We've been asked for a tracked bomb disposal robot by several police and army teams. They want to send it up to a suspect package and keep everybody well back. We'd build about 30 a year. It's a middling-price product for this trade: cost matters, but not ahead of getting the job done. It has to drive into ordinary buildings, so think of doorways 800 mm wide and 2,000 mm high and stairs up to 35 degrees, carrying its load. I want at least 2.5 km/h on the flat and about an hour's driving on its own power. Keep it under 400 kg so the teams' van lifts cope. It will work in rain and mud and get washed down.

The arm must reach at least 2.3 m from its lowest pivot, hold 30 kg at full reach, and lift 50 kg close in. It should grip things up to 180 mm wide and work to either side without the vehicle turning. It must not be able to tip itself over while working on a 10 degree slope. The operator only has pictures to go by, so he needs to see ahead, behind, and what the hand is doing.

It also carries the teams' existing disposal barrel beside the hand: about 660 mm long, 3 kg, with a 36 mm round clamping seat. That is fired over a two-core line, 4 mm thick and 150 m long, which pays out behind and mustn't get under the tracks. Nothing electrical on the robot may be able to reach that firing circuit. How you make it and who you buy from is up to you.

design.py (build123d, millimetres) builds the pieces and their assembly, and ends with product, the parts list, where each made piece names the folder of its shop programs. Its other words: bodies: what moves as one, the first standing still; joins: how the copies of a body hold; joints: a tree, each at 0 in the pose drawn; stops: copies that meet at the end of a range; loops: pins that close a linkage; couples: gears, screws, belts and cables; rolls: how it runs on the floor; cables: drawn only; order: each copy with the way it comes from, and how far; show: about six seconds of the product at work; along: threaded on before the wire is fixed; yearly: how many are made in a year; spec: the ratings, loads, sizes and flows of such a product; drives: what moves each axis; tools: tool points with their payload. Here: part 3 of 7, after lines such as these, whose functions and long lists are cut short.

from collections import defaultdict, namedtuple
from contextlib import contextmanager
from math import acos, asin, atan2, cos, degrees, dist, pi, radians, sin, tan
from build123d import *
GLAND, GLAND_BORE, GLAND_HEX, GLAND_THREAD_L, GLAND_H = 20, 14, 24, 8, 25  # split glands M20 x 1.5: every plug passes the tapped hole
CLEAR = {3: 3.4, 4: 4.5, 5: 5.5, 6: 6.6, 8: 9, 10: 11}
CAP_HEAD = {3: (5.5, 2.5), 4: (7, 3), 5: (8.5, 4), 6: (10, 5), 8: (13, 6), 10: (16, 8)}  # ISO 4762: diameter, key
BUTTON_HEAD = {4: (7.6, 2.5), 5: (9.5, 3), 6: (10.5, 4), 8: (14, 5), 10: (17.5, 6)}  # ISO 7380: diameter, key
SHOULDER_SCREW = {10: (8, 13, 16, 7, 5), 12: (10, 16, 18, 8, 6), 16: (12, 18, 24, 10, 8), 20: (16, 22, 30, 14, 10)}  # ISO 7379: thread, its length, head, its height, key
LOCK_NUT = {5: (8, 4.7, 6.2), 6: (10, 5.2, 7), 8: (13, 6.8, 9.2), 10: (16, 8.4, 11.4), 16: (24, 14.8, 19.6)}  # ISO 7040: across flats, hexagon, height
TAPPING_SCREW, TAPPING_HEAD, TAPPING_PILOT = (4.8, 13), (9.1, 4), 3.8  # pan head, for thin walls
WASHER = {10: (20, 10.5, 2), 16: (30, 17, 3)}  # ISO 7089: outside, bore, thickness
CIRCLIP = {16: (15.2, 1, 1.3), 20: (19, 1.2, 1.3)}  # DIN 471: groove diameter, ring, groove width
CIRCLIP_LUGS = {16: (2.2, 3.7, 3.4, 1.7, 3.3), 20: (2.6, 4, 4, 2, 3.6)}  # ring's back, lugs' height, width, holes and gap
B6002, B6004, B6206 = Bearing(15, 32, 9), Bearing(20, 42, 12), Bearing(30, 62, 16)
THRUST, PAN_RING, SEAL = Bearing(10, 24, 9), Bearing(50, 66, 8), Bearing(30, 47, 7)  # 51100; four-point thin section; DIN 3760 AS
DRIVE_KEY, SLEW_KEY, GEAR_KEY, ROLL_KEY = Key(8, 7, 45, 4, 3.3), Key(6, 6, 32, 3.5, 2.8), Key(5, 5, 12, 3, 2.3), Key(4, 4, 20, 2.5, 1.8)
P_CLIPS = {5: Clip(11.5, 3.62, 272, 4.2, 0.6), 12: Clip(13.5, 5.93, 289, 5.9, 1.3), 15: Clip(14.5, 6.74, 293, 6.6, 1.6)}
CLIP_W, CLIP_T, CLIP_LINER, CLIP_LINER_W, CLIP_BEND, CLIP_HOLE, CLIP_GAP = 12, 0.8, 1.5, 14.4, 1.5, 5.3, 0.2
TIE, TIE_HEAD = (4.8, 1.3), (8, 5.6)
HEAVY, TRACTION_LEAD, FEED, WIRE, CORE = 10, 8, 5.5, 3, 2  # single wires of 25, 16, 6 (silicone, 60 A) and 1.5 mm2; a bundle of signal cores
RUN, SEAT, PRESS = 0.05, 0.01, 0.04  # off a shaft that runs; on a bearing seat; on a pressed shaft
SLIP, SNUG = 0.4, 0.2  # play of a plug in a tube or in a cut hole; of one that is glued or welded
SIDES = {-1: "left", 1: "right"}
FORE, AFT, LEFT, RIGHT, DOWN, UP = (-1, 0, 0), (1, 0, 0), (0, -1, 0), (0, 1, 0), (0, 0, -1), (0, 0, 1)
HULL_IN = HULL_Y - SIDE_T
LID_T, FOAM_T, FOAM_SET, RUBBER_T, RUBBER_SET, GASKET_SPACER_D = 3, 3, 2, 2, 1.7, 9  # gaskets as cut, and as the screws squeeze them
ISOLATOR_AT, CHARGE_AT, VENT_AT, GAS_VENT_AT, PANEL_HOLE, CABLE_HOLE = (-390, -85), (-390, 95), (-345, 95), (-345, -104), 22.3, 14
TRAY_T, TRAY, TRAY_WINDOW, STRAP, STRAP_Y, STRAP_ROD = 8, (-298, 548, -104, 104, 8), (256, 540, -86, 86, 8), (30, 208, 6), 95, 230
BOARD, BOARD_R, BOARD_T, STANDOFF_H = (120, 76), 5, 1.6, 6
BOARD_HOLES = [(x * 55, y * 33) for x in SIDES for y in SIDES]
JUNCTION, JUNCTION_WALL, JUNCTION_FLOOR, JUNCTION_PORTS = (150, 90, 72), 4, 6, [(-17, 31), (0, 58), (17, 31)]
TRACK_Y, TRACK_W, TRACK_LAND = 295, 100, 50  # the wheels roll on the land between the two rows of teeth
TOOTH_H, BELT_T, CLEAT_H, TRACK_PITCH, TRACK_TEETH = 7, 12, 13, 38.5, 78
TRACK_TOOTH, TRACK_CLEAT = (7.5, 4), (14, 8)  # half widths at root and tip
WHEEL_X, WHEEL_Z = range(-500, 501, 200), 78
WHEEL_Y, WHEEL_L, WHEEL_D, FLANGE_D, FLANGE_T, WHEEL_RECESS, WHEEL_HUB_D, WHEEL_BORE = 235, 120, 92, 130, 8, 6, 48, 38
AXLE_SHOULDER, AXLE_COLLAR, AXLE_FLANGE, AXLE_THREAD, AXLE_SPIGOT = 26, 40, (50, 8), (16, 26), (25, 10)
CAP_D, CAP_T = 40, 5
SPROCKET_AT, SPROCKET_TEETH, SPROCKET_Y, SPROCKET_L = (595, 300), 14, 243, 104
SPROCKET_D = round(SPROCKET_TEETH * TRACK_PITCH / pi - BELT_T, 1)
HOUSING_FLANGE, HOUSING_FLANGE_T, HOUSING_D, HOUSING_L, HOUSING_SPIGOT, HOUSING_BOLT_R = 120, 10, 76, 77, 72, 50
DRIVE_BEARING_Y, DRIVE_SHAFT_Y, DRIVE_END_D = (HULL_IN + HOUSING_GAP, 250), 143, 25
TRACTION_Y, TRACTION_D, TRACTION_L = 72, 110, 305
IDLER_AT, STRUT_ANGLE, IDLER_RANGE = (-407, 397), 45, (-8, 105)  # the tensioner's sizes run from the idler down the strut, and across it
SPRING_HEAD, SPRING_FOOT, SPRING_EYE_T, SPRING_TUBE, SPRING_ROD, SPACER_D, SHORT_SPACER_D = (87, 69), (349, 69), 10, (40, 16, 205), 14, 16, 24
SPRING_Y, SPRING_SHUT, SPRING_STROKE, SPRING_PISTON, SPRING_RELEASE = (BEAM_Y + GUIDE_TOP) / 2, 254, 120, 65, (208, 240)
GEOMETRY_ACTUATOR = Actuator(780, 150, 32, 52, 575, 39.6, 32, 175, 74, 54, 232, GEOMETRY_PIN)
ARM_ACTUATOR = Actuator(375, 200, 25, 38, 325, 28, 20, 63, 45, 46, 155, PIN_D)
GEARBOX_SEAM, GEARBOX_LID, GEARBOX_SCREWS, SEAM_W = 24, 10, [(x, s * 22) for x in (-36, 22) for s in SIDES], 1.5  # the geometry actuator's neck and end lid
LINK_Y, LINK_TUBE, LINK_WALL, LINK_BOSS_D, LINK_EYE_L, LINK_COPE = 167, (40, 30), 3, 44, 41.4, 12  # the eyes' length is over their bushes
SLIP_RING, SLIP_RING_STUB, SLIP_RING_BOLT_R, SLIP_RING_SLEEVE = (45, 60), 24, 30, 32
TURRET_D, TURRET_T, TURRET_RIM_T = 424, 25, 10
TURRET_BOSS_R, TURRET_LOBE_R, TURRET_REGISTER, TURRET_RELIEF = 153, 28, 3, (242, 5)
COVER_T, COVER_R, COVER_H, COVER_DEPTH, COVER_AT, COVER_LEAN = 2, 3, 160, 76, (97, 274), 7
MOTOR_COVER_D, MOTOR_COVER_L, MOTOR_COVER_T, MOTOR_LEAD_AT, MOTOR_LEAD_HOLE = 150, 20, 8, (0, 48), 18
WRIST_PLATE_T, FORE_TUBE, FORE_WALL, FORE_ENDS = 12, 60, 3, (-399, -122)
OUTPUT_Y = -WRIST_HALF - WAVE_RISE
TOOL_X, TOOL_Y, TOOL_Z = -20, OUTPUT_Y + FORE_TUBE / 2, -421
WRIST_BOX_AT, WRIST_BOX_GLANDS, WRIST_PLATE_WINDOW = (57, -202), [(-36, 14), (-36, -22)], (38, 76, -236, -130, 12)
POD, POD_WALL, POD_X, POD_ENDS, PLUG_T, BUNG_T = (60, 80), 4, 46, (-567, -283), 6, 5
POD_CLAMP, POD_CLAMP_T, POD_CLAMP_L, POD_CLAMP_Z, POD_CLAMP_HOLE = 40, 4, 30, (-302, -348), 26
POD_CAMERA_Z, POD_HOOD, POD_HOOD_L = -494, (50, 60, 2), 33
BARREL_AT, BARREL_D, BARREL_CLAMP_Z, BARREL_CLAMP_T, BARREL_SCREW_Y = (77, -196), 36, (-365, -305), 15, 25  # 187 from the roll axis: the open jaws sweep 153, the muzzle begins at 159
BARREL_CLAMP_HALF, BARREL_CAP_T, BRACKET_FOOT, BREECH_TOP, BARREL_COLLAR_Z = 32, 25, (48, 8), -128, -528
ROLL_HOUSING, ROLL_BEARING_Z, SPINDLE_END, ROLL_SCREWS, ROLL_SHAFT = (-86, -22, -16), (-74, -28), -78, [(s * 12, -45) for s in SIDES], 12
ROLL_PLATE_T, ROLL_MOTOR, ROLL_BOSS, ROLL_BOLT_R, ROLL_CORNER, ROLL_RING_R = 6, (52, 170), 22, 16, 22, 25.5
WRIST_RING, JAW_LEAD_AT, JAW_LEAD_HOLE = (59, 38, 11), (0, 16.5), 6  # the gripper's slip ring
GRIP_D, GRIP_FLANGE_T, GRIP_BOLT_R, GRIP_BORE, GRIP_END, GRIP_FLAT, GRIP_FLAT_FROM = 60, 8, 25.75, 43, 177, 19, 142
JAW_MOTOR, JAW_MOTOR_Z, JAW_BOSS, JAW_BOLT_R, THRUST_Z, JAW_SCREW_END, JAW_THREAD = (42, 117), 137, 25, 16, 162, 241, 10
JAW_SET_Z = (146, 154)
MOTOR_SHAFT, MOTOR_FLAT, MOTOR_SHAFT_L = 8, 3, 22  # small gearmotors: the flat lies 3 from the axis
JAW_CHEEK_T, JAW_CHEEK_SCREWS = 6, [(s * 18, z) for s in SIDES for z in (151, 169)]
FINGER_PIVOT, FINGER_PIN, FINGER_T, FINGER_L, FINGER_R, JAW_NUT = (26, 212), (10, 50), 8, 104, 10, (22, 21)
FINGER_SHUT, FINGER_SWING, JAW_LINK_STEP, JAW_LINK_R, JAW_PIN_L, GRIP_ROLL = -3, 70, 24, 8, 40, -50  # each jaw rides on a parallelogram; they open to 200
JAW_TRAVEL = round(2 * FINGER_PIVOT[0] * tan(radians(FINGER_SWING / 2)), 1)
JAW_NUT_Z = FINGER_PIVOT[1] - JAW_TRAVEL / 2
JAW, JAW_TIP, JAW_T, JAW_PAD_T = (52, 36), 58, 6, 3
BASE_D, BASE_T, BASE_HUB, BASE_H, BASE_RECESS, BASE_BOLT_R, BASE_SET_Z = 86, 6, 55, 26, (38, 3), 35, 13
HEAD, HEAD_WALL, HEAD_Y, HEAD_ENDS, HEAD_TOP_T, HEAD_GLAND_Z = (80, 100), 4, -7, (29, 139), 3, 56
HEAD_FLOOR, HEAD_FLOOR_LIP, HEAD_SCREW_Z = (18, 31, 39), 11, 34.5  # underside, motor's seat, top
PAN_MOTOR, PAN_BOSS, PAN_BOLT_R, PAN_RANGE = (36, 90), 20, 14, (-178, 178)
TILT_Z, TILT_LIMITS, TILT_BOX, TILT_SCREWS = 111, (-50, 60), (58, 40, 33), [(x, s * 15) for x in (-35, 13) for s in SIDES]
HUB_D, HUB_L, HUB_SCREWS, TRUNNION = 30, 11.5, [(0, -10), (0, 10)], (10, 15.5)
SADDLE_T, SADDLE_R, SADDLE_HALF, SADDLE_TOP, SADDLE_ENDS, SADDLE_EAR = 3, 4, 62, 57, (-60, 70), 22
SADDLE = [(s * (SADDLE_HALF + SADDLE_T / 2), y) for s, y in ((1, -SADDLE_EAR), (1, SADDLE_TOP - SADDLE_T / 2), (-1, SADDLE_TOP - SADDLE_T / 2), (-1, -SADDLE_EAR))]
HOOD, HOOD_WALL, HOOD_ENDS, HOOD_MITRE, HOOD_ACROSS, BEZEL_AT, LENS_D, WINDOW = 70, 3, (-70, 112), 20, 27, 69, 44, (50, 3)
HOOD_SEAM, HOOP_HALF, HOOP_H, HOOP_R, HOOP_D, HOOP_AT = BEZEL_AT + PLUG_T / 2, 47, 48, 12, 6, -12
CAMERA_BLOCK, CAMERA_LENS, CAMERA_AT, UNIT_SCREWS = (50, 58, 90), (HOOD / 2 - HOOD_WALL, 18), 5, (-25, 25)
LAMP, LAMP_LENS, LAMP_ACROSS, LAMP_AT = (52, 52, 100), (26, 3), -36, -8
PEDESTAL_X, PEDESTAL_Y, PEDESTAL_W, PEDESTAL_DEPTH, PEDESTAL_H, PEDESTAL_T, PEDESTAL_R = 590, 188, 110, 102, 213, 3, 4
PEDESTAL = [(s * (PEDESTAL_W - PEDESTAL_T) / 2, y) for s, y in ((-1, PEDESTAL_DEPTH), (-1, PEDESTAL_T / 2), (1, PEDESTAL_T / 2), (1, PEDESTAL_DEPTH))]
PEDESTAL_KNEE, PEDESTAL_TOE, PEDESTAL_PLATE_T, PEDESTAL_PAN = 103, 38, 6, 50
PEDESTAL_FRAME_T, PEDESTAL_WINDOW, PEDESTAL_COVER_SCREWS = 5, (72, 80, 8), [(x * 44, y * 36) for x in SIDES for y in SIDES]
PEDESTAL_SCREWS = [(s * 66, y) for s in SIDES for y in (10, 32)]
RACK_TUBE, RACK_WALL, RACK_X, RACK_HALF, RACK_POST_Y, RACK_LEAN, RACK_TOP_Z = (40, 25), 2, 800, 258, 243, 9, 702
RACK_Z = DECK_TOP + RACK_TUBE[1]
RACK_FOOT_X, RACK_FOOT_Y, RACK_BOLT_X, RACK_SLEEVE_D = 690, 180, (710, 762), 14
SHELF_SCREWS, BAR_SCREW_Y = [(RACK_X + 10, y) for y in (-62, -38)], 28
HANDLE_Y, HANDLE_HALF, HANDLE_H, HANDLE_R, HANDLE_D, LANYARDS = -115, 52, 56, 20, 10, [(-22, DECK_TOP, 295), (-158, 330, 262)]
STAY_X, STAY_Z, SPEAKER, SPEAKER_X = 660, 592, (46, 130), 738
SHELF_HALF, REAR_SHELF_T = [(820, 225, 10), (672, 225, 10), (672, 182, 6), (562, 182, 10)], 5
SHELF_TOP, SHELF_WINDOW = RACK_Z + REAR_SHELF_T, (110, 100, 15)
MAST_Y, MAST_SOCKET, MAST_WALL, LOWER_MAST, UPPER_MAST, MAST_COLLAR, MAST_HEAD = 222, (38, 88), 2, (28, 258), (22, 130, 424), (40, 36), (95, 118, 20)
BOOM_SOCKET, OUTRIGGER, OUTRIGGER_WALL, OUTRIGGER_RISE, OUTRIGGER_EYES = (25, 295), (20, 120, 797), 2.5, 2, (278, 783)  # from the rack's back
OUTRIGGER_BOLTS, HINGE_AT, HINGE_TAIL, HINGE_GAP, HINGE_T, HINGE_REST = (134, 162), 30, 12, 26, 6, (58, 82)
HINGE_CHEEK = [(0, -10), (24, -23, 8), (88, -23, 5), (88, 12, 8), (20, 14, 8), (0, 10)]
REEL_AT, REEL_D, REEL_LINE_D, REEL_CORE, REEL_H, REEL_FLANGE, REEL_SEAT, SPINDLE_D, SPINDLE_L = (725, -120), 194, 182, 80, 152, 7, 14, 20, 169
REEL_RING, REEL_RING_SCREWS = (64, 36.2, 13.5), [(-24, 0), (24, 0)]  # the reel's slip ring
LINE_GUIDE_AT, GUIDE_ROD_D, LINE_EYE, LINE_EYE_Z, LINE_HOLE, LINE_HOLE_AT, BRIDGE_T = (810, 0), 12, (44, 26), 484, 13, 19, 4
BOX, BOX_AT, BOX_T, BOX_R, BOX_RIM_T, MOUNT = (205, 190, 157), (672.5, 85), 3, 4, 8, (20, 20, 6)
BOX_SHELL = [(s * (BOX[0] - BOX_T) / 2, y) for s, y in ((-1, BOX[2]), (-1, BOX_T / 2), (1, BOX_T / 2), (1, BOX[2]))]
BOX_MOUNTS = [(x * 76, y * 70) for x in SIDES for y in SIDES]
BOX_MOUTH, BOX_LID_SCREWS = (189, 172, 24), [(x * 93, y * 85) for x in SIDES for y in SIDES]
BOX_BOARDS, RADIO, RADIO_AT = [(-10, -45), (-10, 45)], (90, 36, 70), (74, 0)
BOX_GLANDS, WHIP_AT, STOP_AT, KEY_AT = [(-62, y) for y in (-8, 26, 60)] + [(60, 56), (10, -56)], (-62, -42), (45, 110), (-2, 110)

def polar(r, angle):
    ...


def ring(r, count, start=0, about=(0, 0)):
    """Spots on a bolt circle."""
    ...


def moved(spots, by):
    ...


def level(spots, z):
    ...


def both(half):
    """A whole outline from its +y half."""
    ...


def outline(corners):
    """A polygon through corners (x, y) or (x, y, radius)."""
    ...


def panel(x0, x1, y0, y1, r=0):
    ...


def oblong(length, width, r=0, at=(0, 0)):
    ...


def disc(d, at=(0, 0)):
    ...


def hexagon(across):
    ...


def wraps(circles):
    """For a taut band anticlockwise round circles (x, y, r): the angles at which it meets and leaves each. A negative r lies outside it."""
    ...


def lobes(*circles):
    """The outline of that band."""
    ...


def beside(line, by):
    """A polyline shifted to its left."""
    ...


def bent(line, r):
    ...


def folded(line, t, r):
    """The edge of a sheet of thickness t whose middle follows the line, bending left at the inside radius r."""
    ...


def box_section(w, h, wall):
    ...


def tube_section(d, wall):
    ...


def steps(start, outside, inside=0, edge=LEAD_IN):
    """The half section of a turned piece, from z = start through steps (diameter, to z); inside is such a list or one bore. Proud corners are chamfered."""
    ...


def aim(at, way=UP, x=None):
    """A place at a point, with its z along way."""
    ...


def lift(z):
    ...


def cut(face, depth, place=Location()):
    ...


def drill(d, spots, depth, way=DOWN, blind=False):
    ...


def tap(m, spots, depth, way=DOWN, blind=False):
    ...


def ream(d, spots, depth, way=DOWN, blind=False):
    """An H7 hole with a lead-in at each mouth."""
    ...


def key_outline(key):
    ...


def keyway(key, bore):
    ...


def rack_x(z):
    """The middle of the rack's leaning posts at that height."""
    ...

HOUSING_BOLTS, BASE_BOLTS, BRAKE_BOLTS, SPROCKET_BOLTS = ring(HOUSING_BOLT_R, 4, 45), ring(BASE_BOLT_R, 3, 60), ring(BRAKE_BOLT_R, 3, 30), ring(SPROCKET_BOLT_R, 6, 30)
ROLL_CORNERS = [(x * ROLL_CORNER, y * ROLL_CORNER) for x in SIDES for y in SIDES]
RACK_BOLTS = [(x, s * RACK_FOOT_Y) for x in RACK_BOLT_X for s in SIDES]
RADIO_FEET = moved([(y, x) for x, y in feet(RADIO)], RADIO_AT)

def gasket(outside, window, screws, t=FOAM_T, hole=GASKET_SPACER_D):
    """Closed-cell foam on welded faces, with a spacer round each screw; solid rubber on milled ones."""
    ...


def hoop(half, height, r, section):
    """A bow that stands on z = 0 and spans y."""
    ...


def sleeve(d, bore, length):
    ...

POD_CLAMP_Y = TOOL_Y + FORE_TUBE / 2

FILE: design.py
def make_camera_pod():
    with BuildPart() as pod:
        extrude(lift(POD_ENDS[0]) * box_section(*POD, POD_WALL), POD_ENDS[1] - POD_ENDS[0])
        tap(4, [(-POD[0] / 2, POD_CLAMP_Y + POD_CLAMP_HOLE, z) for z in POD_CLAMP_Z], POD_WALL, AFT)
        drill(CLEAR[4], [(0, POD[1] / 2, POD_CAMERA_Z + z) for z in UNIT_SCREWS], POD_WALL, LEFT)
    return pod.part


POD_LENS_Y = POD[1] / 2 - POD_WALL - CAMERA_LENS[0]


def bezel(size, wall, y):
    with BuildPart() as plug:
        extrude(oblong(size[0] - 2 * wall - SNUG, size[1] - 2 * wall - SNUG, 1), PLUG_T)
        drill(LENS_D, [(0, y)], PLUG_T)
    return plug.part


def make_pod_bezel():
    return bezel(POD, POD_WALL, POD_LENS_Y)


def make_pod_bung():
    """It closes the pod's top round the gland of the box above."""
    with BuildPart() as bung:
        extrude(oblong(*(size - 2 * POD_WALL + 1 for size in POD)), BUNG_T)
        drill(GLAND_HEX - 1, [(WRIST_BOX_AT[0] - POD_X, OUTPUT_Y + JUNCTION_PORTS[1][1])], BUNG_T)
    return bung.part


def make_pod_hood():
    with BuildPart() as hood:
        extrude(box_section(*POD_HOOD), POD_HOOD_L)
    return hood.part


def make_pod_clamp():
    a, t = POD_CLAMP, POD_CLAMP_T
    with BuildPart() as clamp:
        extrude(outline([(0, 0), (a, 0), (a, t), (t, t), (t, a), (0, a)]), POD_CLAMP_L / 2, both=True)
        drill(CLEAR[4], [(POD_CLAMP_HOLE, 0, 0)], t, RIGHT)
    return clamp.part


BARREL_SCREWS = [(0.5, s * BARREL_SCREW_Y, BARREL_CLAMP_T / 2) for s in SIDES]


def make_barrel_bracket():
    """Half of a split clamp, x toward the forward tube; the halves stand 1 apart. The barrel can be set back 160 in them, behind the open jaws."""
    x, y, half = OUTPUT_Y - BARREL_AT[1], BARREL_AT[0] - TOOL_X, BARREL_CLAMP_HALF
    (wide, heel), back = BRACKET_FOOT, BARREL_CAP_T
    with BuildPart() as bracket:
        extrude(outline([(0.5, -half), (back, -half, 10), (x - heel, y - wide / 2, 10), (x, y - wide / 2), (x, y + wide / 2), (x - back, y + wide / 2, 10), (back, half, 10), (0.5, half)]), BARREL_CLAMP_T)
        cut(disc(BARREL_D), BARREL_CLAMP_T)
        tap(5, BARREL_SCREWS, 12, AFT, blind=True)
    return bracket.part


def make_barrel_cap():
    half = BARREL_CLAMP_HALF
    with BuildPart() as cap:
        extrude(outline([(0.5, -half), (BARREL_CAP_T, 2.5 - half), (BARREL_CAP_T, half - 2.5), (0.5, half)]), BARREL_CLAMP_T)
        cut(disc(BARREL_D), BARREL_CLAMP_T)
        drill(CLEAR[5], BARREL_SCREWS, BARREL_CAP_T - 0.5, AFT)
    return cap.part


ROLL_PLUG = FORE_TUBE - 2 * FORE_WALL - SLIP


def make_roll_housing():
    top, lip, end = ROLL_HOUSING
    with BuildPart() as housing:
        extrude(lift(top) * oblong(ROLL_PLUG, ROLL_PLUG, 2), lip - top)
        extrude(lift(lip) * oblong(FORE_TUBE, FORE_TUBE, FORE_WALL), end - lip)
        drill(WHEEL_BORE, [(0, 0, top)], end - top, UP)
        ream(B6004.od - SEAT, [(0, 0, top)], ROLL_BEARING_Z[0] + B6004.width - top, UP, blind=True)
        ream(B6004.od - SEAT, [(0, 0, end)], B6004.width, blind=True)
        tap(4, level(ROLL_CORNERS, top), 12, UP, blind=True)
        tap(3, level(ring(ROLL_RING_R, 2, 45), end), 8, blind=True)
        for s in SIDES:
            tap(5, [(s * ROLL_PLUG / 2, y, z) for y, z in ROLL_SCREWS], 15, (-s, 0, 0))
    return housing.part


def make_roll_motor_plate():
    with BuildPart() as plate:
        extrude(oblong(ROLL_PLUG - SLIP, ROLL_PLUG - SLIP, 2), ROLL_PLATE_T)
        ream(ROLL_BOSS, [(0, 0)], ROLL_PLATE_T)
        drill(CLEAR[5], ring(ROLL_BOLT_R, 4), ROLL_PLATE_T)
        drill(CLEAR[4], ROLL_CORNERS, ROLL_PLATE_T)
    return plate.part


def make_roll_spindle():
    groove, _, width = CIRCLIP[B6004.bore]
    seat, top = B6004.bore + SEAT, ROLL_BEARING_Z[0]
    with BuildPart() as spindle:
        revolve(steps(SPINDLE_END, [(seat, top - width), (groove, top), (seat, ROLL_HOUSING[2]), (AXLE_SHOULDER, 0), (GRIP_D, GRIP_FLANGE_T), (GRIP_BORE - 0.2, GRIP_FLANGE_T + 3)], ROLL_SHAFT))
        cut(keyway(ROLL_KEY, ROLL_SHAFT), GRIP_FLANGE_T + 3 - SPINDLE_END, lift(SPINDLE_END))
        drill(CLEAR[4], ring(GRIP_BOLT_R, 6), GRIP_FLANGE_T)
        drill(JAW_LEAD_HOLE, [JAW_LEAD_AT], GRIP_FLANGE_T + 3)
    return spindle.part


def make_gripper_body():
    with BuildPart() as body:
        revolve(steps(GRIP_FLANGE_T, [(GRIP_D, GRIP_END)], [(GRIP_BORE, JAW_MOTOR_Z), (JAW_BOSS, THRUST_Z + THRUST.width), (JAW_THREAD + 0.5, GRIP_END)], edge=0))
        for s in SIDES:
            cut(oblong(GRIP_D, 20, at=(0, s * (GRIP_FLAT + 10))), GRIP_END, lift(GRIP_FLAT_FROM))
            tap(5, [(x, s * GRIP_FLAT, z) for x, z in JAW_CHEEK_SCREWS], 12, (0, -s, 0), blind=True)
        tap(4, level(ring(GRIP_BOLT_R, 6), GRIP_FLANGE_T), 10, UP, blind=True)
        drill(CLEAR[4], level(ring(JAW_BOLT_R, 4, 45), GRIP_END), GRIP_END - JAW_MOTOR_Z)
    return body.part


def make_jaw_screw():
    start = JAW_MOTOR_Z + 3
    with BuildPart() as screw:
        revolve(steps(start, [(20, THRUST_Z), (JAW_THREAD, JAW_SCREW_END)]))
        ream(MOTOR_SHAFT, [(0, 0, start)], MOTOR_SHAFT_L - 2.5, UP, blind=True)
        tap(6, [(10, 0, z) for z in JAW_SET_Z], 8, FORE)
    return screw.part


def make_jaw_nut():
    d, length = JAW_NUT
    end, pin = GRIP_FLAT + JAW_CHEEK_T, FINGER_PIN[0] - RUN
    with BuildPart() as nut:
        revolve(steps(-end, [(pin, -length / 2), (d, length / 2), (pin, end)]))
        tap(JAW_THREAD, [(d / 2, 0, 0)], d, FORE)
    return nut.part


JAW_STEP = polar(JAW_LINK_STEP, -FINGER_SHUT - FINGER_SWING / 2)  # square to the links when they are half open
JAW_REACH = polar(FINGER_L, 90 - FINGER_SHUT)
JAW_PINS = [(0, 0), JAW_STEP]
JAW_FACE = JAW_PAD_T - FINGER_PIVOT[0] - JAW_REACH[0]


def make_jaw_cheek():
    """Its flanks are hollow, to turn past the camera pod's hood."""
    _, (u, v) = pivots = moved(JAW_PINS, FINGER_PIVOT)
    half, r = [(*JAW_CHEEK_SCREWS[2], 8), (u + 4, v - 30.5, -20), (u, v, FINGER_R)], FINGER_PIN[0] / 2 + 0.1
    with BuildPart() as cheek:
        extrude(lobes(*half, (0, JAW_NUT_Z + JAW_TRAVEL, 11), *[(-a, b, c) for a, b, c in reversed(half)]), JAW_CHEEK_T)
        cut(lobes((0, JAW_NUT_Z + 0.1, r), (0, JAW_NUT_Z + JAW_TRAVEL - 0.1, r)), JAW_CHEEK_T)
        drill(CLEAR[5], JAW_CHEEK_SCREWS, JAW_CHEEK_T)
        ream(FINGER_PIN[0], [(s * a, b) for a, b in pivots for s in SIDES], JAW_CHEEK_T)
    return cheek.part


def make_finger():
    """A bell crank: the nut's pin runs in its slot, and its long arm is one link of the jaw's parallelogram."""
    lever, r = Vector(-FINGER_PIVOT[0], -JAW_TRAVEL / 2), FINGER_PIN[0] / 2 + 0.1
    near, far = (tuple(lever.normalized() * v)[:2] for v in (FINGER_PIVOT[0] - 0.5, lever.length + 0.5))
    with BuildPart() as finger:
        extrude(lobes((0, 0, FINGER_R), (*JAW_REACH, JAW_LINK_R), (-26, 18, -12), (lever.X, lever.Y, 11)), FINGER_T)
        cut(lobes((*near, r), (*far, r)), FINGER_T)
        ream(FINGER_PIN[0], [(0, 0), JAW_REACH], FINGER_T)
    return finger.part


def make_jaw_link():
    with BuildPart() as link:
        extrude(lobes((0, 0, JAW_LINK_R), (*JAW_REACH, JAW_LINK_R)), FINGER_T)
        ream(FINGER_PIN[0], [(0, 0), JAW_REACH], FINGER_T)
    return link.part


def make_jaw():
    """A blade, and a rib that is pinned between the links."""
    heel, back = JAW_TIP - JAW[0], JAW_FACE + JAW_T
    with BuildPart() as jaw:
        extrude(panel(JAW_FACE, back, heel, JAW_TIP), JAW[1] / 2, both=True)
        extrude(lobes((JAW_FACE, heel, 0), *[(*pin, FINGER_R) for pin in JAW_PINS], (back, JAW_TIP, 0)), JAW_NUT[1] / 2, both=True)
        ream(FINGER_PIN[0], level(JAW_PINS, JAW_NUT[1] / 2), JAW_NUT[1])
    return jaw.part


def make_jaw_pad():
    with BuildPart() as pad:
        extrude(oblong(*JAW, 5), JAW_PAD_T)
    return pad.part


def make_finger_spacer():
    return sleeve(14, FINGER_PIN[0] + 0.2, JAW_NUT[1])


# ---- Camera heads
def make_pan_base():
    with BuildPart() as base:
        revolve(steps(0, [(BASE_D, BASE_T), (BASE_HUB, HEAD_FLOOR[0]), (PAN_RING.bore + SEAT, BASE_H)], [(MOTOR_SHAFT, BASE_H - BASE_RECESS[1]), (BASE_RECESS[0], BASE_H)]))
        drill(CLEAR[5], BASE_BOLTS, BASE_T)
        tap(6, [(BASE_HUB / 2, 0, BASE_SET_Z)], BASE_HUB / 2 - 2, FORE)
    return base.part


def make_head_body():
    (w, h), (low, high) = HEAD, HEAD_ENDS
    with BuildPart() as body:
        extrude(lift(low) * box_section(w, h, HEAD_WALL), high - low)
        drill(CABLE_HOLE, [(0, -h / 2, TILT_Z)], HEAD_WALL, RIGHT)
        drill(CLEAR[4], [(x, -h / 2, TILT_Z + z) for z, x in TILT_SCREWS], HEAD_WALL, RIGHT)
        tap(4, [(0, h / 2, TILT_Z)], HEAD_WALL, LEFT)
        tap(GLAND, [(-w / 2, 15, HEAD_GLAND_Z)], HEAD_WALL, AFT)
        for s in SIDES:
            drill(CLEAR[4], [(s * w / 2, 0, HEAD_SCREW_Z)], HEAD_WALL, (-s, 0, 0))
    return body.part


def make_head_top():
    with BuildPart() as top:
        extrude(oblong(*HEAD, HEAD_WALL), HEAD_TOP_T)
    return top.part


def make_head_floor():
    (low, seat, high), web = HEAD_FLOOR, BASE_H + 1
    w, h = (v - 2 * HEAD_WALL - SLIP for v in HEAD)
    with BuildPart() as floor:
        extrude(lift(low) * oblong(*HEAD, HEAD_WALL, (0, HEAD_Y)), HEAD_FLOOR_LIP)
        extrude(lift(low) * oblong(w, h, 2, (0, HEAD_Y)), high - low)
        cut(disc(PAN_MOTOR[0] + 2), high, lift(seat))
        cut(disc(PAN_RING.od - 5), web)
        ream(PAN_RING.od - SEAT, [(0, 0, low)], PAN_RING.width, UP, blind=True)
        drill(PAN_BOSS, [(0, 0, seat)], seat - web)
        drill(CLEAR[3], level(ring(PAN_BOLT_R, 4, 45), seat), seat - web)
        for s in SIDES:
            tap(4, [(s * w / 2, HEAD_Y, HEAD_SCREW_Z)], 8, (-s, 0, 0), blind=True)
    return floor.part


def make_tilt_hub():
    with BuildPart() as hub:
        revolve(steps(0, [(HUB_D, HUB_L)], MOTOR_SHAFT))
        tap(4, HUB_SCREWS, HUB_L)
        tap(5, [(HUB_D / 2, 0, HUB_L / 2)], HUB_D / 2 - 2, FORE)
    return hub.part


def make_tilt_trunnion():
    return sleeve(TRUNNION[0], 4.2, TRUNNION[1])


def make_camera_saddle():
    """x across, y up, z the way the camera looks."""
    back, front = SADDLE_ENDS
    waist, out = SADDLE_TOP - 14, SADDLE_HALF + SADDLE_T
    with BuildPart() as saddle:
        extrude(lift(back) * folded(SADDLE, SADDLE_T, SADDLE_R), front - back)
        extrude(Plane.ZY * lobes((0, 0, SADDLE_EAR - 1), (front, waist, 0), (front, SADDLE_TOP, 0), (back, SADDLE_TOP, 0), (back, waist, 0)), out, both=True, mode=Mode.INTERSECT)
        drill(CLEAR[4], [(x, SADDLE_TOP, at + z) for x, at in ((HOOD_ACROSS, CAMERA_AT), (LAMP_ACROSS, LAMP_AT)) for z in UNIT_SCREWS], SADDLE_T, LEFT)
        drill(CLEAR[4], [(-out, y, z) for z, y in HUB_SCREWS], SADDLE_T, AFT)
        drill(TRUNNION[0] + 0.2, [(out, 0, 0)], SADDLE_T, FORE)
    return saddle.part


def make_camera_hood():
    with BuildPart() as hood:
        extrude(lift(HOOD_ENDS[0]) * box_section(HOOD, HOOD, HOOD_WALL), HOOD_SEAM - HOOD_ENDS[0])
        drill(CLEAR[4], [(0, -HOOD / 2, CAMERA_AT + z) for z in UNIT_SCREWS], HOOD_WALL, RIGHT)
    return hood.part


def make_camera_shade():
    with BuildPart() as shade:
        extrude(lift(HOOD_SEAM) * box_section(HOOD, HOOD, HOOD_WALL), HOOD)
        split(bisect_by=Plane(lift(HOOD_ENDS[1]) * Rot(HOOD_MITRE, 0, 0)), keep=Keep.BOTTOM)
    return shade.part


def make_camera_guard():
    return hoop(HOOP_HALF, HOOP_H, HOOP_R, disc(HOOP_D))


def make_camera_bezel():
    return bezel((HOOD, HOOD), HOOD_WALL, 0)


def make_camera_back():
    with BuildPart() as back:
        extrude(oblong(*[HOOD - 2 * HOOD_WALL - SNUG] * 2, 1), PLUG_T)
        tap(GLAND, [(0, 0)], PLUG_T)
    return back.part


# ---- Rear equipment
def make_pedestal():
    with BuildPart() as pedestal:
        extrude(folded(PEDESTAL, PEDESTAL_T, PEDESTAL_R), PEDESTAL_H)
        extrude(Plane.YZ * outline([(PEDESTAL_TOE, 0), (PEDESTAL_DEPTH, 0), (PEDESTAL_DEPTH, PEDESTAL_KNEE)]), PEDESTAL_W, both=True, mode=Mode.SUBTRACT)
    return pedestal.part


def make_pedestal_foot():
    with BuildPart() as foot:
        extrude(panel(-PEDESTAL_W / 2 - 20, PEDESTAL_W / 2 + 20, -2, PEDESTAL_TOE + 5, 6), PEDESTAL_PLATE_T)
        drill(CLEAR[6], PEDESTAL_SCREWS, PEDESTAL_PLATE_T)
    return foot.part


def make_pedestal_top():
    with BuildPart() as top:
        extrude(oblong(PEDESTAL_W + 10, PEDESTAL_DEPTH + 14, 6, (0, PEDESTAL_PAN + 2)), PEDESTAL_PLATE_T)
        tap(5, ring(BASE_BOLT_R, 6, 0, (0, PEDESTAL_PAN)), PEDESTAL_PLATE_T)  # three serve on each side of the robot
    return top.part


def make_pedestal_face():
    """A frame between the channel's legs."""
    with BuildPart() as face:
        extrude(oblong(*[PEDESTAL_W - 2 * PEDESTAL_T] * 2), PEDESTAL_FRAME_T)
        cut(oblong(*PEDESTAL_WINDOW), PEDESTAL_FRAME_T)
        tap(5, PEDESTAL_COVER_SCREWS, PEDESTAL_FRAME_T)
    return face.part


def make_pedestal_cover():
    with BuildPart() as cover:
        extrude(oblong(PEDESTAL_W, PEDESTAL_W - 2, 4), COVER_T)
        drill(CLEAR[5], PEDESTAL_COVER_SCREWS, COVER_T)
    return cover.part


def make_rack_bar():
    with BuildPart() as bar:
        extrude(box_section(*RACK_TUBE, RACK_WALL), RACK_HALF, both=True)
        drill(TAPPING_PILOT, [(RACK_TUBE[0] / 2, 0, BAR_SCREW_Y)], RACK_WALL, FORE)  # for accessories; a screw blanks it
        drill(TAPPING_PILOT, [(x - RACK_X, -RACK_TUBE[1] / 2, y) for x, y in SHELF_SCREWS], RACK_WALL, RIGHT)  # in the top bar these face down, and drain it
    return bar.part


POST_HALF = (RACK_TOP_Z - RACK_Z) / 2 / cos(radians(RACK_LEAN))


def make_rack_post():
    with BuildPart() as post:
        extrude(box_section(*RACK_TUBE, RACK_WALL), POST_HALF + 10, both=True)
        for s, keep in ((-1, Keep.TOP), (1, Keep.BOTTOM)):
            split(bisect_by=Plane(lift(s * POST_HALF) * Rot(0, -RACK_LEAN, 0)), keep=keep)
        drill(4, [(-RACK_TUBE[0] / 2, 0, 20 - POST_HALF)], RACK_WALL, AFT)  # vent
    return post.part


def make_rack_foot():
    with BuildPart() as foot:
        extrude(box_section(*RACK_TUBE, RACK_WALL), RACK_X - RACK_TUBE[0] / 2 - RACK_FOOT_X)
        drill(RACK_SLEEVE_D, [(0, RACK_TUBE[1] / 2, x - RACK_FOOT_X) for x in RACK_BOLT_X], RACK_TUBE[1], LEFT)
    return foot.part


def make_rack_sleeve():
    """It takes the bolt's squeeze; its welds are dressed flush."""
    return sleeve(RACK_SLEEVE_D - SNUG, CLEAR[8], RACK_TUBE[1])


STAY_L = rack_x(STAY_Z) - RACK_TUBE[0] / 2 / cos(radians(RACK_LEAN)) - STAY_X

def make_rack_stay():
    with BuildPart() as stay:
        extrude(box_section(*RACK_TUBE[::-1], RACK_WALL), STAY_L + 10)
        split(bisect_by=Plane(lift(STAY_L) * Rot(RACK_LEAN, 0, 0)), keep=Keep.BOTTOM)
        for s, d in zip(SIDES, (CLEAR[8], CLEAR[4])):  # the screws' heads pass the lower wall
            drill(d, [(0, s * RACK_TUBE[0] / 2, SPEAKER_X - STAY_X + z) for z in UNIT_SCREWS], RACK_WALL, (0, -s, 0))
    return stay.part


def make_rack_handle():
    return hoop(HANDLE_HALF, HANDLE_H, HANDLE_R, disc(HANDLE_D))


def make_hinge_cheek():
    with BuildPart() as cheek:
        extrude(outline(HINGE_CHEEK), HINGE_T)
        drill(FINGER_PIN[0] + 0.2, [(HINGE_AT, 0)], HINGE_T)
    return cheek.part


def make_hinge_rest():
    with BuildPart() as rest:
        extrude(oblong(HINGE_GAP, HINGE_REST[1] - HINGE_REST[0]), HINGE_T)
    return rest.part


def make_outrigger_socket():
    (d, end), start = BOOM_SOCKET, HINGE_AT - HINGE_TAIL
    with BuildPart() as socket:
        extrude(lift(start) * tube_section(d, RACK_WALL), end - start)
        drill(FINGER_PIN[0] + 0.2, [(d / 2, 0, HINGE_AT)], d, FORE)
        drill(CLEAR[6], [(d / 2, 0, z) for z in OUTRIGGER_BOLTS], d, FORE)
        drill(CLEAR[6], [(0, d / 2, OUTRIGGER_EYES[0])], d, LEFT)
    return socket.part


def make_outrigger():
    d, start, end = OUTRIGGER
    with BuildPart() as tube:
        extrude(lift(start) * tube_section(d, OUTRIGGER_WALL), end - start)
        drill(CLEAR[6], [(d / 2, 0, z) for z in OUTRIGGER_BOLTS], d, FORE)
        drill(CLEAR[6], [(0, d / 2, z) for z in OUTRIGGER_EYES], d, LEFT)
    return tube.part


def make_rear_shelf():
    with BuildPart() as shelf:
        extrude(outline(both(SHELF_HALF)), REAR_SHELF_T)
        drill(CLEAR[8], RACK_BOLTS + [REEL_AT], REAR_SHELF_T)
        drill(CLEAR[6], moved(BOX_MOUNTS, BOX_AT), REAR_SHELF_T)
        drill(CLEAR[4], moved(REEL_RING_SCREWS, REEL_AT), REAR_SHELF_T)
        drill(8.2, [LINE_GUIDE_AT], REAR_SHELF_T)
        drill(CLEAR[5], SHELF_SCREWS, REAR_SHELF_T)
        cut(oblong(*SHELF_WINDOW, BOX_AT), REAR_SHELF_T)
    return shelf.part


def make_mast_socket():
    d, length = MAST_SOCKET
    with BuildPart() as socket:
        revolve(steps(0, [(d, length)], LOWER_MAST[0] + 0.2))
        tap(5, [(d / 2, 0, length - 15)], 6, FORE)
    return socket.part


def make_lower_mast():
    with BuildPart() as mast:
        extrude(tube_section(LOWER_MAST[0], MAST_WALL), LOWER_MAST[1])
    return mast.part


def make_upper_mast():
    with BuildPart() as mast:
        extrude(tube_section(UPPER_MAST[0], MAST_WALL), UPPER_MAST[2] - UPPER_MAST[1])
    return mast.part


def make_mast_collar():
    d, length = MAST_COLLAR
    with BuildPart() as collar:
        revolve(steps(-length / 2, [(d, length / 2)], [(LOWER_MAST[0] + 0.2, 0), (UPPER_MAST[0] + 0.2, length / 2)]))
        tap(6, [(d / 2, 0, length / 4)], 10, FORE)
    return collar.part


def make_reel_spindle():
    with BuildPart() as spindle:
        revolve(steps(0, [(36, REEL_SEAT), (SPINDLE_D - 0.2, SPINDLE_L)]))
        tap(8, [(0, 0, 0)], 14, UP, blind=True)
        tap(6, [(0, 0, SPINDLE_L)], 14, blind=True)
    return spindle.part


def make_drag_washer():
    with BuildPart() as washer:
        extrude(tube_section(CAP_D, (CAP_D - SPINDLE_D) / 2), 4)  # felt, squeezed to 3
    return washer.part


def make_guide_rod():
    with BuildPart() as rod:
        revolve(steps(0.5 - REAR_SHELF_T, [(8, 0), (GUIDE_ROD_D - RUN, SPINDLE_L)]))
        tap(6, [(0, 0, SPINDLE_L)], 14, blind=True)
    return rod.part


def make_line_eye():
    d, height = LINE_EYE
    with BuildPart() as eye:
        extrude(panel(-11, 11, -12, d - 12, 3), height)
        ream(GUIDE_ROD_D, [(0, 0)], height)
        drill(LINE_HOLE, [(11, LINE_HOLE_AT, height / 2)], 22, FORE)
        tap(6, [(11, 0, height / 2)], 7, FORE)
    return eye.part


def make_guide_bridge():
    far = tuple(Vector(LINE_GUIDE_AT) - Vector(REEL_AT))[:2]
    with BuildPart() as bridge:
        extrude(lobes((0, 0, 24), (*far, 12)), BRIDGE_T)
        drill(CLEAR[6], [(0, 0), far], BRIDGE_T)
    return bridge.part


def make_box_shell():
    """x aft, y up, z to the robot's left."""
    floor = lambda spots: [(x, BOX_T, -y) for x, y in spots]
    with BuildPart() as shell:
        extrude(folded(BOX_SHELL, BOX_T, BOX_R), BOX[1] / 2 - BOX_T, both=True)
        drill(CLEAR[6], floor(BOX_MOUNTS), BOX_T, LEFT)
        tap(3, floor([p for at in BOX_BOARDS for p in moved(BOARD_HOLES, at)]), BOX_T, LEFT)
        drill(CLEAR[5], floor(RADIO_FEET), BOX_T, LEFT)
    return shell.part


def box_side(buttons):
    with BuildPart() as side:
        extrude(outline(bent(beside(BOX_SHELL, -BOX_T / 2), BOX_R + BOX_T)), BOX_T)
        if buttons:
            drill(PANEL_HOLE, buttons, BOX_T)
    return side.part


def make_box_left_side():
    return box_side([])


def make_box_right_side():
    return box_side([STOP_AT, KEY_AT])


def make_box_rim():
    with BuildPart() as rim:
        extrude(oblong(*BOX[:2], 3), BOX_RIM_T)
        cut(oblong(*BOX_MOUTH), BOX_RIM_T)
        tap(5, BOX_LID_SCREWS, BOX_RIM_T)
    return rim.part


def make_box_gasket():
    return gasket(oblong(*BOX[:2], 3), oblong(*BOX_MOUTH), BOX_LID_SCREWS)


def make_box_lid():
    with BuildPart() as lid:
        extrude(oblong(BOX[0] + 16, BOX[1], 8), LID_T)
        drill(CLEAR[5], BOX_LID_SCREWS, LID_T)
        drill(GLAND + SLIP, BOX_GLANDS + [WHIP_AT], LID_T)
    return lid.part


# ---- Standard parts
def make_cap_screw(m, length):
    head, key = CAP_HEAD[m]
    with BuildPart() as screw:
        revolve(steps(-length, [(m, 0), (head, m)], edge=0))
        chamfer(screw.edges().group_by(Axis.Z)[0] + screw.edges().group_by(Axis.Z)[-1], m / 10)
        cut(hexagon(key), m, lift(0.45 * m))
    return screw.part


def make_button_screw(m, length):
    (head, key), high = BUTTON_HEAD[m], 0.55 * m
    dome = [(head / 2, 0.15 * high), (0.45 * head, 0.4 * high), (0.65 * key, high)]
    with BuildPart() as screw:
        revolve(Plane.XZ * outline([(0, -length), (0.4 * m, -length), (m / 2, m / 10 - length), (m / 2, 0), (head / 2, 0), *dome, (0, high)]))
        cut(hexagon(key), m, lift(0.35 * high))
    return screw.part


def make_set_screw(m, length):
    with BuildPart() as screw:
        revolve(steps(-length, [(m, 0)]))
        cut(hexagon(m / 2), -m / 2)
    return screw.part


def make_shoulder_screw(d, length):
    m, thread, head, high, key = SHOULDER_SCREW[d]
    with BuildPart() as screw:
        revolve(steps(-thread, [(m, 0), (d - RUN, length), (head, length + high)]))
        cut(hexagon(key), high, lift(length + 0.4 * high))
    return screw.part


def make_threaded_rod():
    with BuildPart() as rod:
        revolve(steps(-STRAP_ROD, [(6, 0)]))
    return rod.part


def make_lock_nut(m):
    across, hexagon_h, high = LOCK_NUT[m]
    with BuildPart() as nut:
        extrude(hexagon(across), hexagon_h)
        extrude(disc(0.9 * across), high)
        cut(disc(m), high)
    return nut.part


def make_washer(m):
    d, bore, t = WASHER[m]
    with BuildPart() as washer:
        extrude(tube_section(d, (d - bore) / 2), t)
    return washer.part


def make_clamp_knob():
    with BuildPart() as knob:
        revolve(steps(-16, [(6, 0)]))
        revolve(steps(0, [(14, 8), (32, 20)], edge=2))
    return knob.part


def make_circlip(d):
    (groove, t, _), (back, lug, wide, hole, gap) = CIRCLIP[d], CIRCLIP_LUGS[d]
    r, across = groove / 2, (gap + wide) / 2
    with BuildPart() as clip:
        extrude(disc(groove + 1.6 * back, (0, 0.2 * back)), t)
        extrude(panel(-gap / 2 - wide, gap / 2 + wide, -d, -0.6 * r), t)
        extrude(tube_section(groove + 2 * lug, lug), t, mode=Mode.INTERSECT)
        cut(panel(-gap / 2, gap / 2, -d, 0), t)
        drill(hole, [(s * across, -((r + lug - hole) ** 2 - across ** 2) ** 0.5) for s in SIDES], t)
    return clip.part


def make_key(key):
    with BuildPart() as bar:
        extrude(key_outline(key), key.height)
    return bar.part


def make_bush(bush):
    with BuildPart() as liner:
        revolve(steps(bush.wall - bush.length, [(bush.od, 0), (bush.flange, bush.wall)], bush.bore, edge=0.3))
    return liner.part


def race(bearing):
    return bearing.bore + 0.32 * (bearing.od - bearing.bore)


def make_inner_ring(bearing):
    return sleeve(race(bearing), bearing.bore, bearing.width)


def make_outer_ring(bearing):
    return sleeve(bearing.od, race(bearing) + SLIP, bearing.width)


def make_thrust_shaft_washer():
    return sleeve(THRUST.od - SLIP, THRUST.bore, THRUST.width - 2.75)  # with its ball cage


def make_thrust_housing_washer():
    return sleeve(THRUST.od, THRUST.bore + 1, 2.75)


def make_shaft_seal():
    with BuildPart() as seal:
        revolve(steps(0, [(SEAL.od, SEAL.width)], SEAL.bore))
        cut(tube_section(SEAL.od - 4, 4), SEAL.width - 2)
    return seal.part


def make_standoff():
    with BuildPart() as standoff:
        extrude(hexagon(5.5), STANDOFF_H)
        extrude(disc(3), -4)
        cut(disc(3), STANDOFF_H, lift(1))
    return standoff.part


def make_outrigger_plug():
    with BuildPart() as plug:
        revolve(steps(-10, [(OUTRIGGER[0] - 2 * OUTRIGGER_WALL, 0), (OUTRIGGER[0], 3)]))
    return plug.part


def make_tapping_screw():
    (d, length), (head, high) = TAPPING_SCREW, TAPPING_HEAD
    with BuildPart() as screw:
        revolve(Plane.XZ * outline([(0, -length), (d / 10, -length), (d / 2, 0.8 * d - length), (d / 2, 0), (head / 2, 0), (head / 2, 0.6 * high), (head / 3, high), (0, high)]))
        for turn in (0, 90):
            cut(oblong(d, 1), high, lift(high / 2) * Rot(0, 0, turn))
    return screw.part


def make_cable_gland():
    with BuildPart() as gland:
        revolve(steps(-GLAND_THREAD_L, [(GLAND, 0), (GLAND - 1, 5.5), (GLAND_HEX, GLAND_H - 5), (GLAND, GLAND_H)], edge=0))
        extrude(hexagon(GLAND_HEX), 4)
        cut(disc(GLAND_BORE), GLAND_THREAD_L + GLAND_H, lift(-GLAND_THREAD_L))
    return gland.part


def make_port_fitting(height):
    """A blanking plug, a breather or a capped socket, on a gland's thread."""
    with BuildPart() as fitting:
        revolve(steps(-GLAND_THREAD_L, [(GLAND, 0), (GLAND + 2, height)]))
        extrude(hexagon(GLAND_HEX), 4)
    return fitting.part


def make_gland_nut():
    with BuildPart() as nut:
        extrude(hexagon(GLAND_HEX), 4)
        cut(disc(GLAND), 4)
    return nut.part


def make_grommet(g):
    """Its flange lies on z = 0, and its barb snaps out behind the panel."""
    with BuildPart() as grommet:
        revolve(steps(-g.panel - g.lip, [(g.barb, -g.panel), (g.hole, 0), (g.flange, g.lip)], g.bore, edge=0))
        chamfer(grommet.edges().group_by(Axis.Z)[0].sort_by(SortBy.RADIUS)[-1], (g.barb - g.hole) / 2)
    return grommet.part


def in_clip(d, along=0, shift=(0, 0)):
    """A point on the axis of a P-clip's loop."""
    return shift[0], along, shift[1] + d / 2 + CLIP_LINER + CLIP_T


def make_clip_band(d):
    """The cables run along y; the screw is at +x."""
    r, b, end = d / 2 + CLIP_LINER + CLIP_T / 2, CLIP_BEND + CLIP_T / 2, P_CLIPS[d].reach + CLIP_W / 2
    middle, upper = r + CLIP_T / 2, 1.5 * CLIP_T + CLIP_GAP
    fall = degrees(asin((middle - upper - b) / (r + b)))
    x, _ = polar(r + b, fall)
    with BuildPart() as band:
        with BuildLine(Plane.XZ) as path:
            Line((end, CLIP_T / 2), (0, CLIP_T / 2))
            CenterArc((0, middle), r, -90, -270 - fall)
            CenterArc((x, upper + b), b, 180 - fall, 90 + fall)
            Line((x, upper), (end, upper))
        with BuildSketch(Plane((end, 0, CLIP_T / 2), x_dir=RIGHT, z_dir=FORE)):
            Rectangle(CLIP_W, CLIP_T)
        sweep(path=path.line)
        with Locations((P_CLIPS[d].reach, 0)):
            Cylinder(CLIP_HOLE / 2, 10, mode=Mode.SUBTRACT)
        fillet(band.edges().filter_by(Axis.Z).group_by(Axis.X)[-1], 0.4 * CLIP_W)
    return band.part


def make_clip_liner(d):
    with BuildPart() as liner:
        with BuildSketch(Plane.YZ) as channel:
            with Locations((0, CLIP_LINER / 2)):
                Rectangle(CLIP_LINER_W, CLIP_LINER + 2 * CLIP_T)
            with Locations((0, CLIP_T / 2)):
                Rectangle(CLIP_W + 0.1, CLIP_T + 0.1, mode=Mode.SUBTRACT)
            with Locations((0, -0.5)):
                Rectangle(CLIP_W - 4, 1.2, mode=Mode.SUBTRACT)
        extrude(amount=P_CLIPS[d].run)
        revolve(channel.sketch, Axis(in_clip(d), RIGHT), P_CLIPS[d].arc)
        split(bisect_by=Plane.XY)
    return liner.part


def make_cable_tie():
    """Drawn shut round a balance link and the leads on its top."""
    (high, wide), (strap, t), (head, head_h) = (v / 2 - LINK_WALL for v in LINK_TUBE), TIE, TIE_HEAD
    half = [(wide, -high, LINK_WALL), (wide, high, LINK_WALL), (FEED, (LINK_TUBE[0] + FEED) / 2, FEED / 2)]
    band = lambda by: lobes(*[(x, y, r + by) for x, y, r in half], *[(-x, y, r + by) for x, y, r in reversed(half)])
    with BuildPart() as tie:
        extrude(band(t), strap / 2, both=True)
        extrude(oblong(head, head_h, 1, (0, -(LINK_TUBE[0] + head_h) / 2)), head / 2, both=True)
        extrude(band(0), head, both=True, mode=Mode.SUBTRACT)
    return tie.part


def make_eye_bolt():
    with BuildPart() as bolt:
        revolve(steps(-35, [(6, 0), (12, 14)]))
        with Locations(aim((0, 0, 25), AFT)):
            Torus(11, 3)
    return bolt.part


def make_tube_plug():
    with BuildPart() as plug:
        extrude(oblong(*RACK_TUBE, RACK_WALL), 3)
        extrude(oblong(*(v - 2 * RACK_WALL for v in RACK_TUBE), 1), -10)
    return plug.part


def make_rubber_mount():
    d, height, thread = MOUNT
    with BuildPart() as mount:
        revolve(steps(0, [(d, height)]))
        drill(6, [(0, 0, height)], thread)
        drill(6, [(0, 0, 0)], thread, UP)
    return mount.part


def make_motor_lead_sleeve():
    return sleeve(MOTOR_LEAD_HOLE, MOTOR_LEAD_HOLE - 5, MOTOR_COVER_T)


def make_slip_ring_sleeve():
    """It turns the slip ring's rotor, and gives if the two axes differ."""
    return sleeve(SLIP_RING_SLEEVE, SLIP_RING_STUB - 0.1, TURRET_T - TURRET_RELIEF[1])


def make_jaw_lead_sleeve():
    return sleeve(JAW_LEAD_HOLE, JAW_LEAD_HOLE - 2, GRIP_FLANGE_T + 3)


# ---- Bought units
CORD = TOOTH_H + BELT_T / 2  # from the tips of the track's teeth to its cords
TRACK_WHEELS = ((WHEEL_X[0], WHEEL_Z, WHEEL_D / 2 + CORD), (WHEEL_X[-1], WHEEL_Z, WHEEL_D / 2 + CORD), (*SPROCKET_AT, (SPROCKET_D + BELT_T) / 2), (*IDLER_AT, WHEEL_D / 2 + CORD))
SPROCKET_PHASE = degrees(sum(wraps(TRACK_WHEELS)[2]) / 2)


def make_track():
    cords = lobes(*TRACK_WHEELS)
    path = cords.outer_wire()
    first = path.param_at_point((*moved([polar(TRACK_WHEELS[2][2], SPROCKET_PHASE)], SPROCKET_AT)[0], 0))
    lug = lambda widths, high, s: outline([(0, -widths[0]), (s * BELT_T / 2, -widths[0]), (s * (BELT_T / 2 + high), -widths[1], 3), (s * (BELT_T / 2 + high), widths[1], 3), (s * BELT_T / 2, widths[0]), (0, widths[0])])
    lugs = []
    for k in range(TRACK_TEETH):
        share = (first + k / TRACK_TEETH) % 1
        at, along = path.position_at(share), path.tangent_at(share)
        out = Vector(along.Y, -along.X)
        place = aim(at, UP, out if out.dot(at - cords.center()) > 0 else -out)
        lugs += [place * lug(TRACK_TOOTH, TOOTH_H, -1)] + [place * lug(TRACK_CLEAT, CLEAT_H, 1)] * (k % 2)
    with BuildPart() as track:
        extrude(lobes(*[(x, y, r + BELT_T / 2) for x, y, r in TRACK_WHEELS]), TRACK_W)
        cut(lobes(*[(x, y, r - BELT_T / 2) for x, y, r in TRACK_WHEELS]), TRACK_W)
        extrude(Sketch(lugs), TRACK_W)
        extrude(lift((TRACK_W - TRACK_LAND) / 2) * (cords - lobes(*[(x, y, r - CORD) for x, y, r in TRACK_WHEELS])), TRACK_LAND)
    return track.part


def make_traction_gearmotor():
    """z outward from the robot's middle plane; the motor lies along x."""
    with BuildPart() as unit:
        revolve(steps(20, [(HOUSING_FLANGE, 130), (84, HULL_IN - 16), (HOUSING_FLANGE, HULL_IN)], edge=2))
        along = aim((0, 0, TRACTION_Y), AFT)
        revolve(along * steps(30, [(90, 75), (TRACTION_D, TRACTION_L - 55), (TRACTION_D - 8, TRACTION_L - 14), (60, TRACTION_L)], edge=2), Axis(along))  # motor, brake, encoder
        cut(disc(40.2), HULL_IN, lift(DRIVE_SHAFT_Y - 8))
        cut(disc(52), 1, lift(HULL_IN - 1))
        drill(8, level(HOUSING_BOLTS, HULL_IN), 16)
    return unit.part


def make_traction_output():
    with BuildPart() as hollow:
        revolve(steps(DRIVE_SHAFT_Y - 7.8, [(40, HULL_IN - 0.5)], DRIVE_END_D))
        cut(keyway(DRIVE_KEY, DRIVE_END_D), HULL_IN)
    return hollow.part


def piston_seat(a):
    return a.tube_end - a.stroke - 50


def make_actuator_case(a, crank=False):
    """Rear eye at the origin, pins along y, rod toward +z, motor at -x. crank: with a hexagon socket to wind it by hand."""
    r = max(a.motor, a.tube) / 2 + 2
    with BuildPart() as case:
        extrude(lift(a.gear_from) * (lobes((0, 0, r), (-a.offset, 0, r)) if a is ARM_ACTUATOR else panel(12 - a.offset, r, -r, r, 6)), a.gear_to - a.gear_from)
        if a is GEOMETRY_ACTUATOR:
            cut(panel(-a.offset, r, -r, r) - panel(-a.offset, r - 1, 1 - r, r - 1, 5), SEAM_W, lift(a.gear_from + GEARBOX_LID))
            for s in SIDES:
                cut(oblong(SEAM_W, 2, at=(-GEARBOX_SEAM, s * r)), a.gear_to)
            for at in GEARBOX_SCREWS:
                extrude(lift(a.gear_from) * disc(CAP_HEAD[4][0], at), -2)
        revolve(steps(a.gear_to, [(a.tube, a.tube_end - 14), (a.tube + 2, a.tube_end)], edge=0))
        revolve(Pos(-a.offset, 0) * steps(a.gear_from + 1, [(a.motor, a.motor_end - 20), (a.motor - 3, a.motor_end)], edge=3), Axis((-a.offset, 0, 0), UP))
        extrude(Plane.XZ * lobes((0, 0, a.pin), (a.pin, a.gear_from, 0), (-a.pin, a.gear_from, 0)), a.eye / 2, both=True)
        drill(a.pin, [(0, a.eye / 2, 0)], a.eye, LEFT)
        revolve(steps(piston_seat(a), [(a.rod + 6.2, piston_seat(a) + a.stroke + 10), (a.rod + 0.2, a.tube_end)], edge=0), mode=Mode.SUBTRACT)
        if crank:
            cut(hexagon(6), 10, aim((-a.offset - r, 0, (a.gear_from + a.gear_to) / 2), AFT))
    return case.part


def make_actuator_rod(a):
    with BuildPart() as rod:
        revolve(steps(piston_seat(a), [(a.rod + 6, piston_seat(a) + 10), (a.rod, a.shut - a.pin - 1), (1.25 * a.pin, a.shut)], edge=0))
        extrude(Plane.XZ * disc(2 * a.pin, (0, a.shut)), a.eye / 2, both=True)
        drill(a.pin, [(0, a.eye / 2, a.shut)], a.eye, LEFT)
    return rod.part


def make_gas_spring_tube():
    """Its eye at the origin, pins along y, rod toward +z."""
    d, start, end = SPRING_TUBE
    with BuildPart() as tube:
        revolve(steps(5, [(8, start), (d, end)], [(0, SPRING_PISTON), (2 * SPRING_ROD + 0.2, SPRING_PISTON + SPRING_STROKE + 10), (SPRING_ROD + 0.1, end)], edge=0))
        extrude(Plane.XZ * disc(SPACER_D), SPRING_EYE_T / 2, both=True)
        drill(8.1, [(0, SPRING_EYE_T / 2, 0)], SPRING_EYE_T, LEFT)
    return tube.part


def make_gas_spring_rod():
    """With the solenoid head that opens the piston's valve."""
    with BuildPart() as rod:
        revolve(steps(SPRING_PISTON, [(2 * SPRING_ROD, SPRING_PISTON + 10), (SPRING_ROD, SPRING_RELEASE[0]), (SPRING_TUBE[0], SPRING_RELEASE[1]), (8, SPRING_SHUT - 5)], edge=0))
        extrude(Plane.XZ * disc(SPACER_D, (0, SPRING_SHUT)), SPRING_EYE_T / 2, both=True)
        drill(8.1, [(0, SPRING_EYE_T / 2, SPRING_SHUT)], SPRING_EYE_T, LEFT)
    return rod.part


def make_wrist_ring_stator():
    od, parting, length = WRIST_RING
    with BuildPart() as stator:
        revolve(steps(0, [(od, length)], parting + SLIP))
        drill(CLEAR[3], ring(ROLL_RING_R, 2, 45), length)
        drill(6, level(ring(ROLL_RING_R, 2, 45), length), 5)
    return stator.part


def make_wrist_ring_rotor():
    return sleeve(WRIST_RING[1], AXLE_SHOULDER + RUN, WRIST_RING[2] - 1)
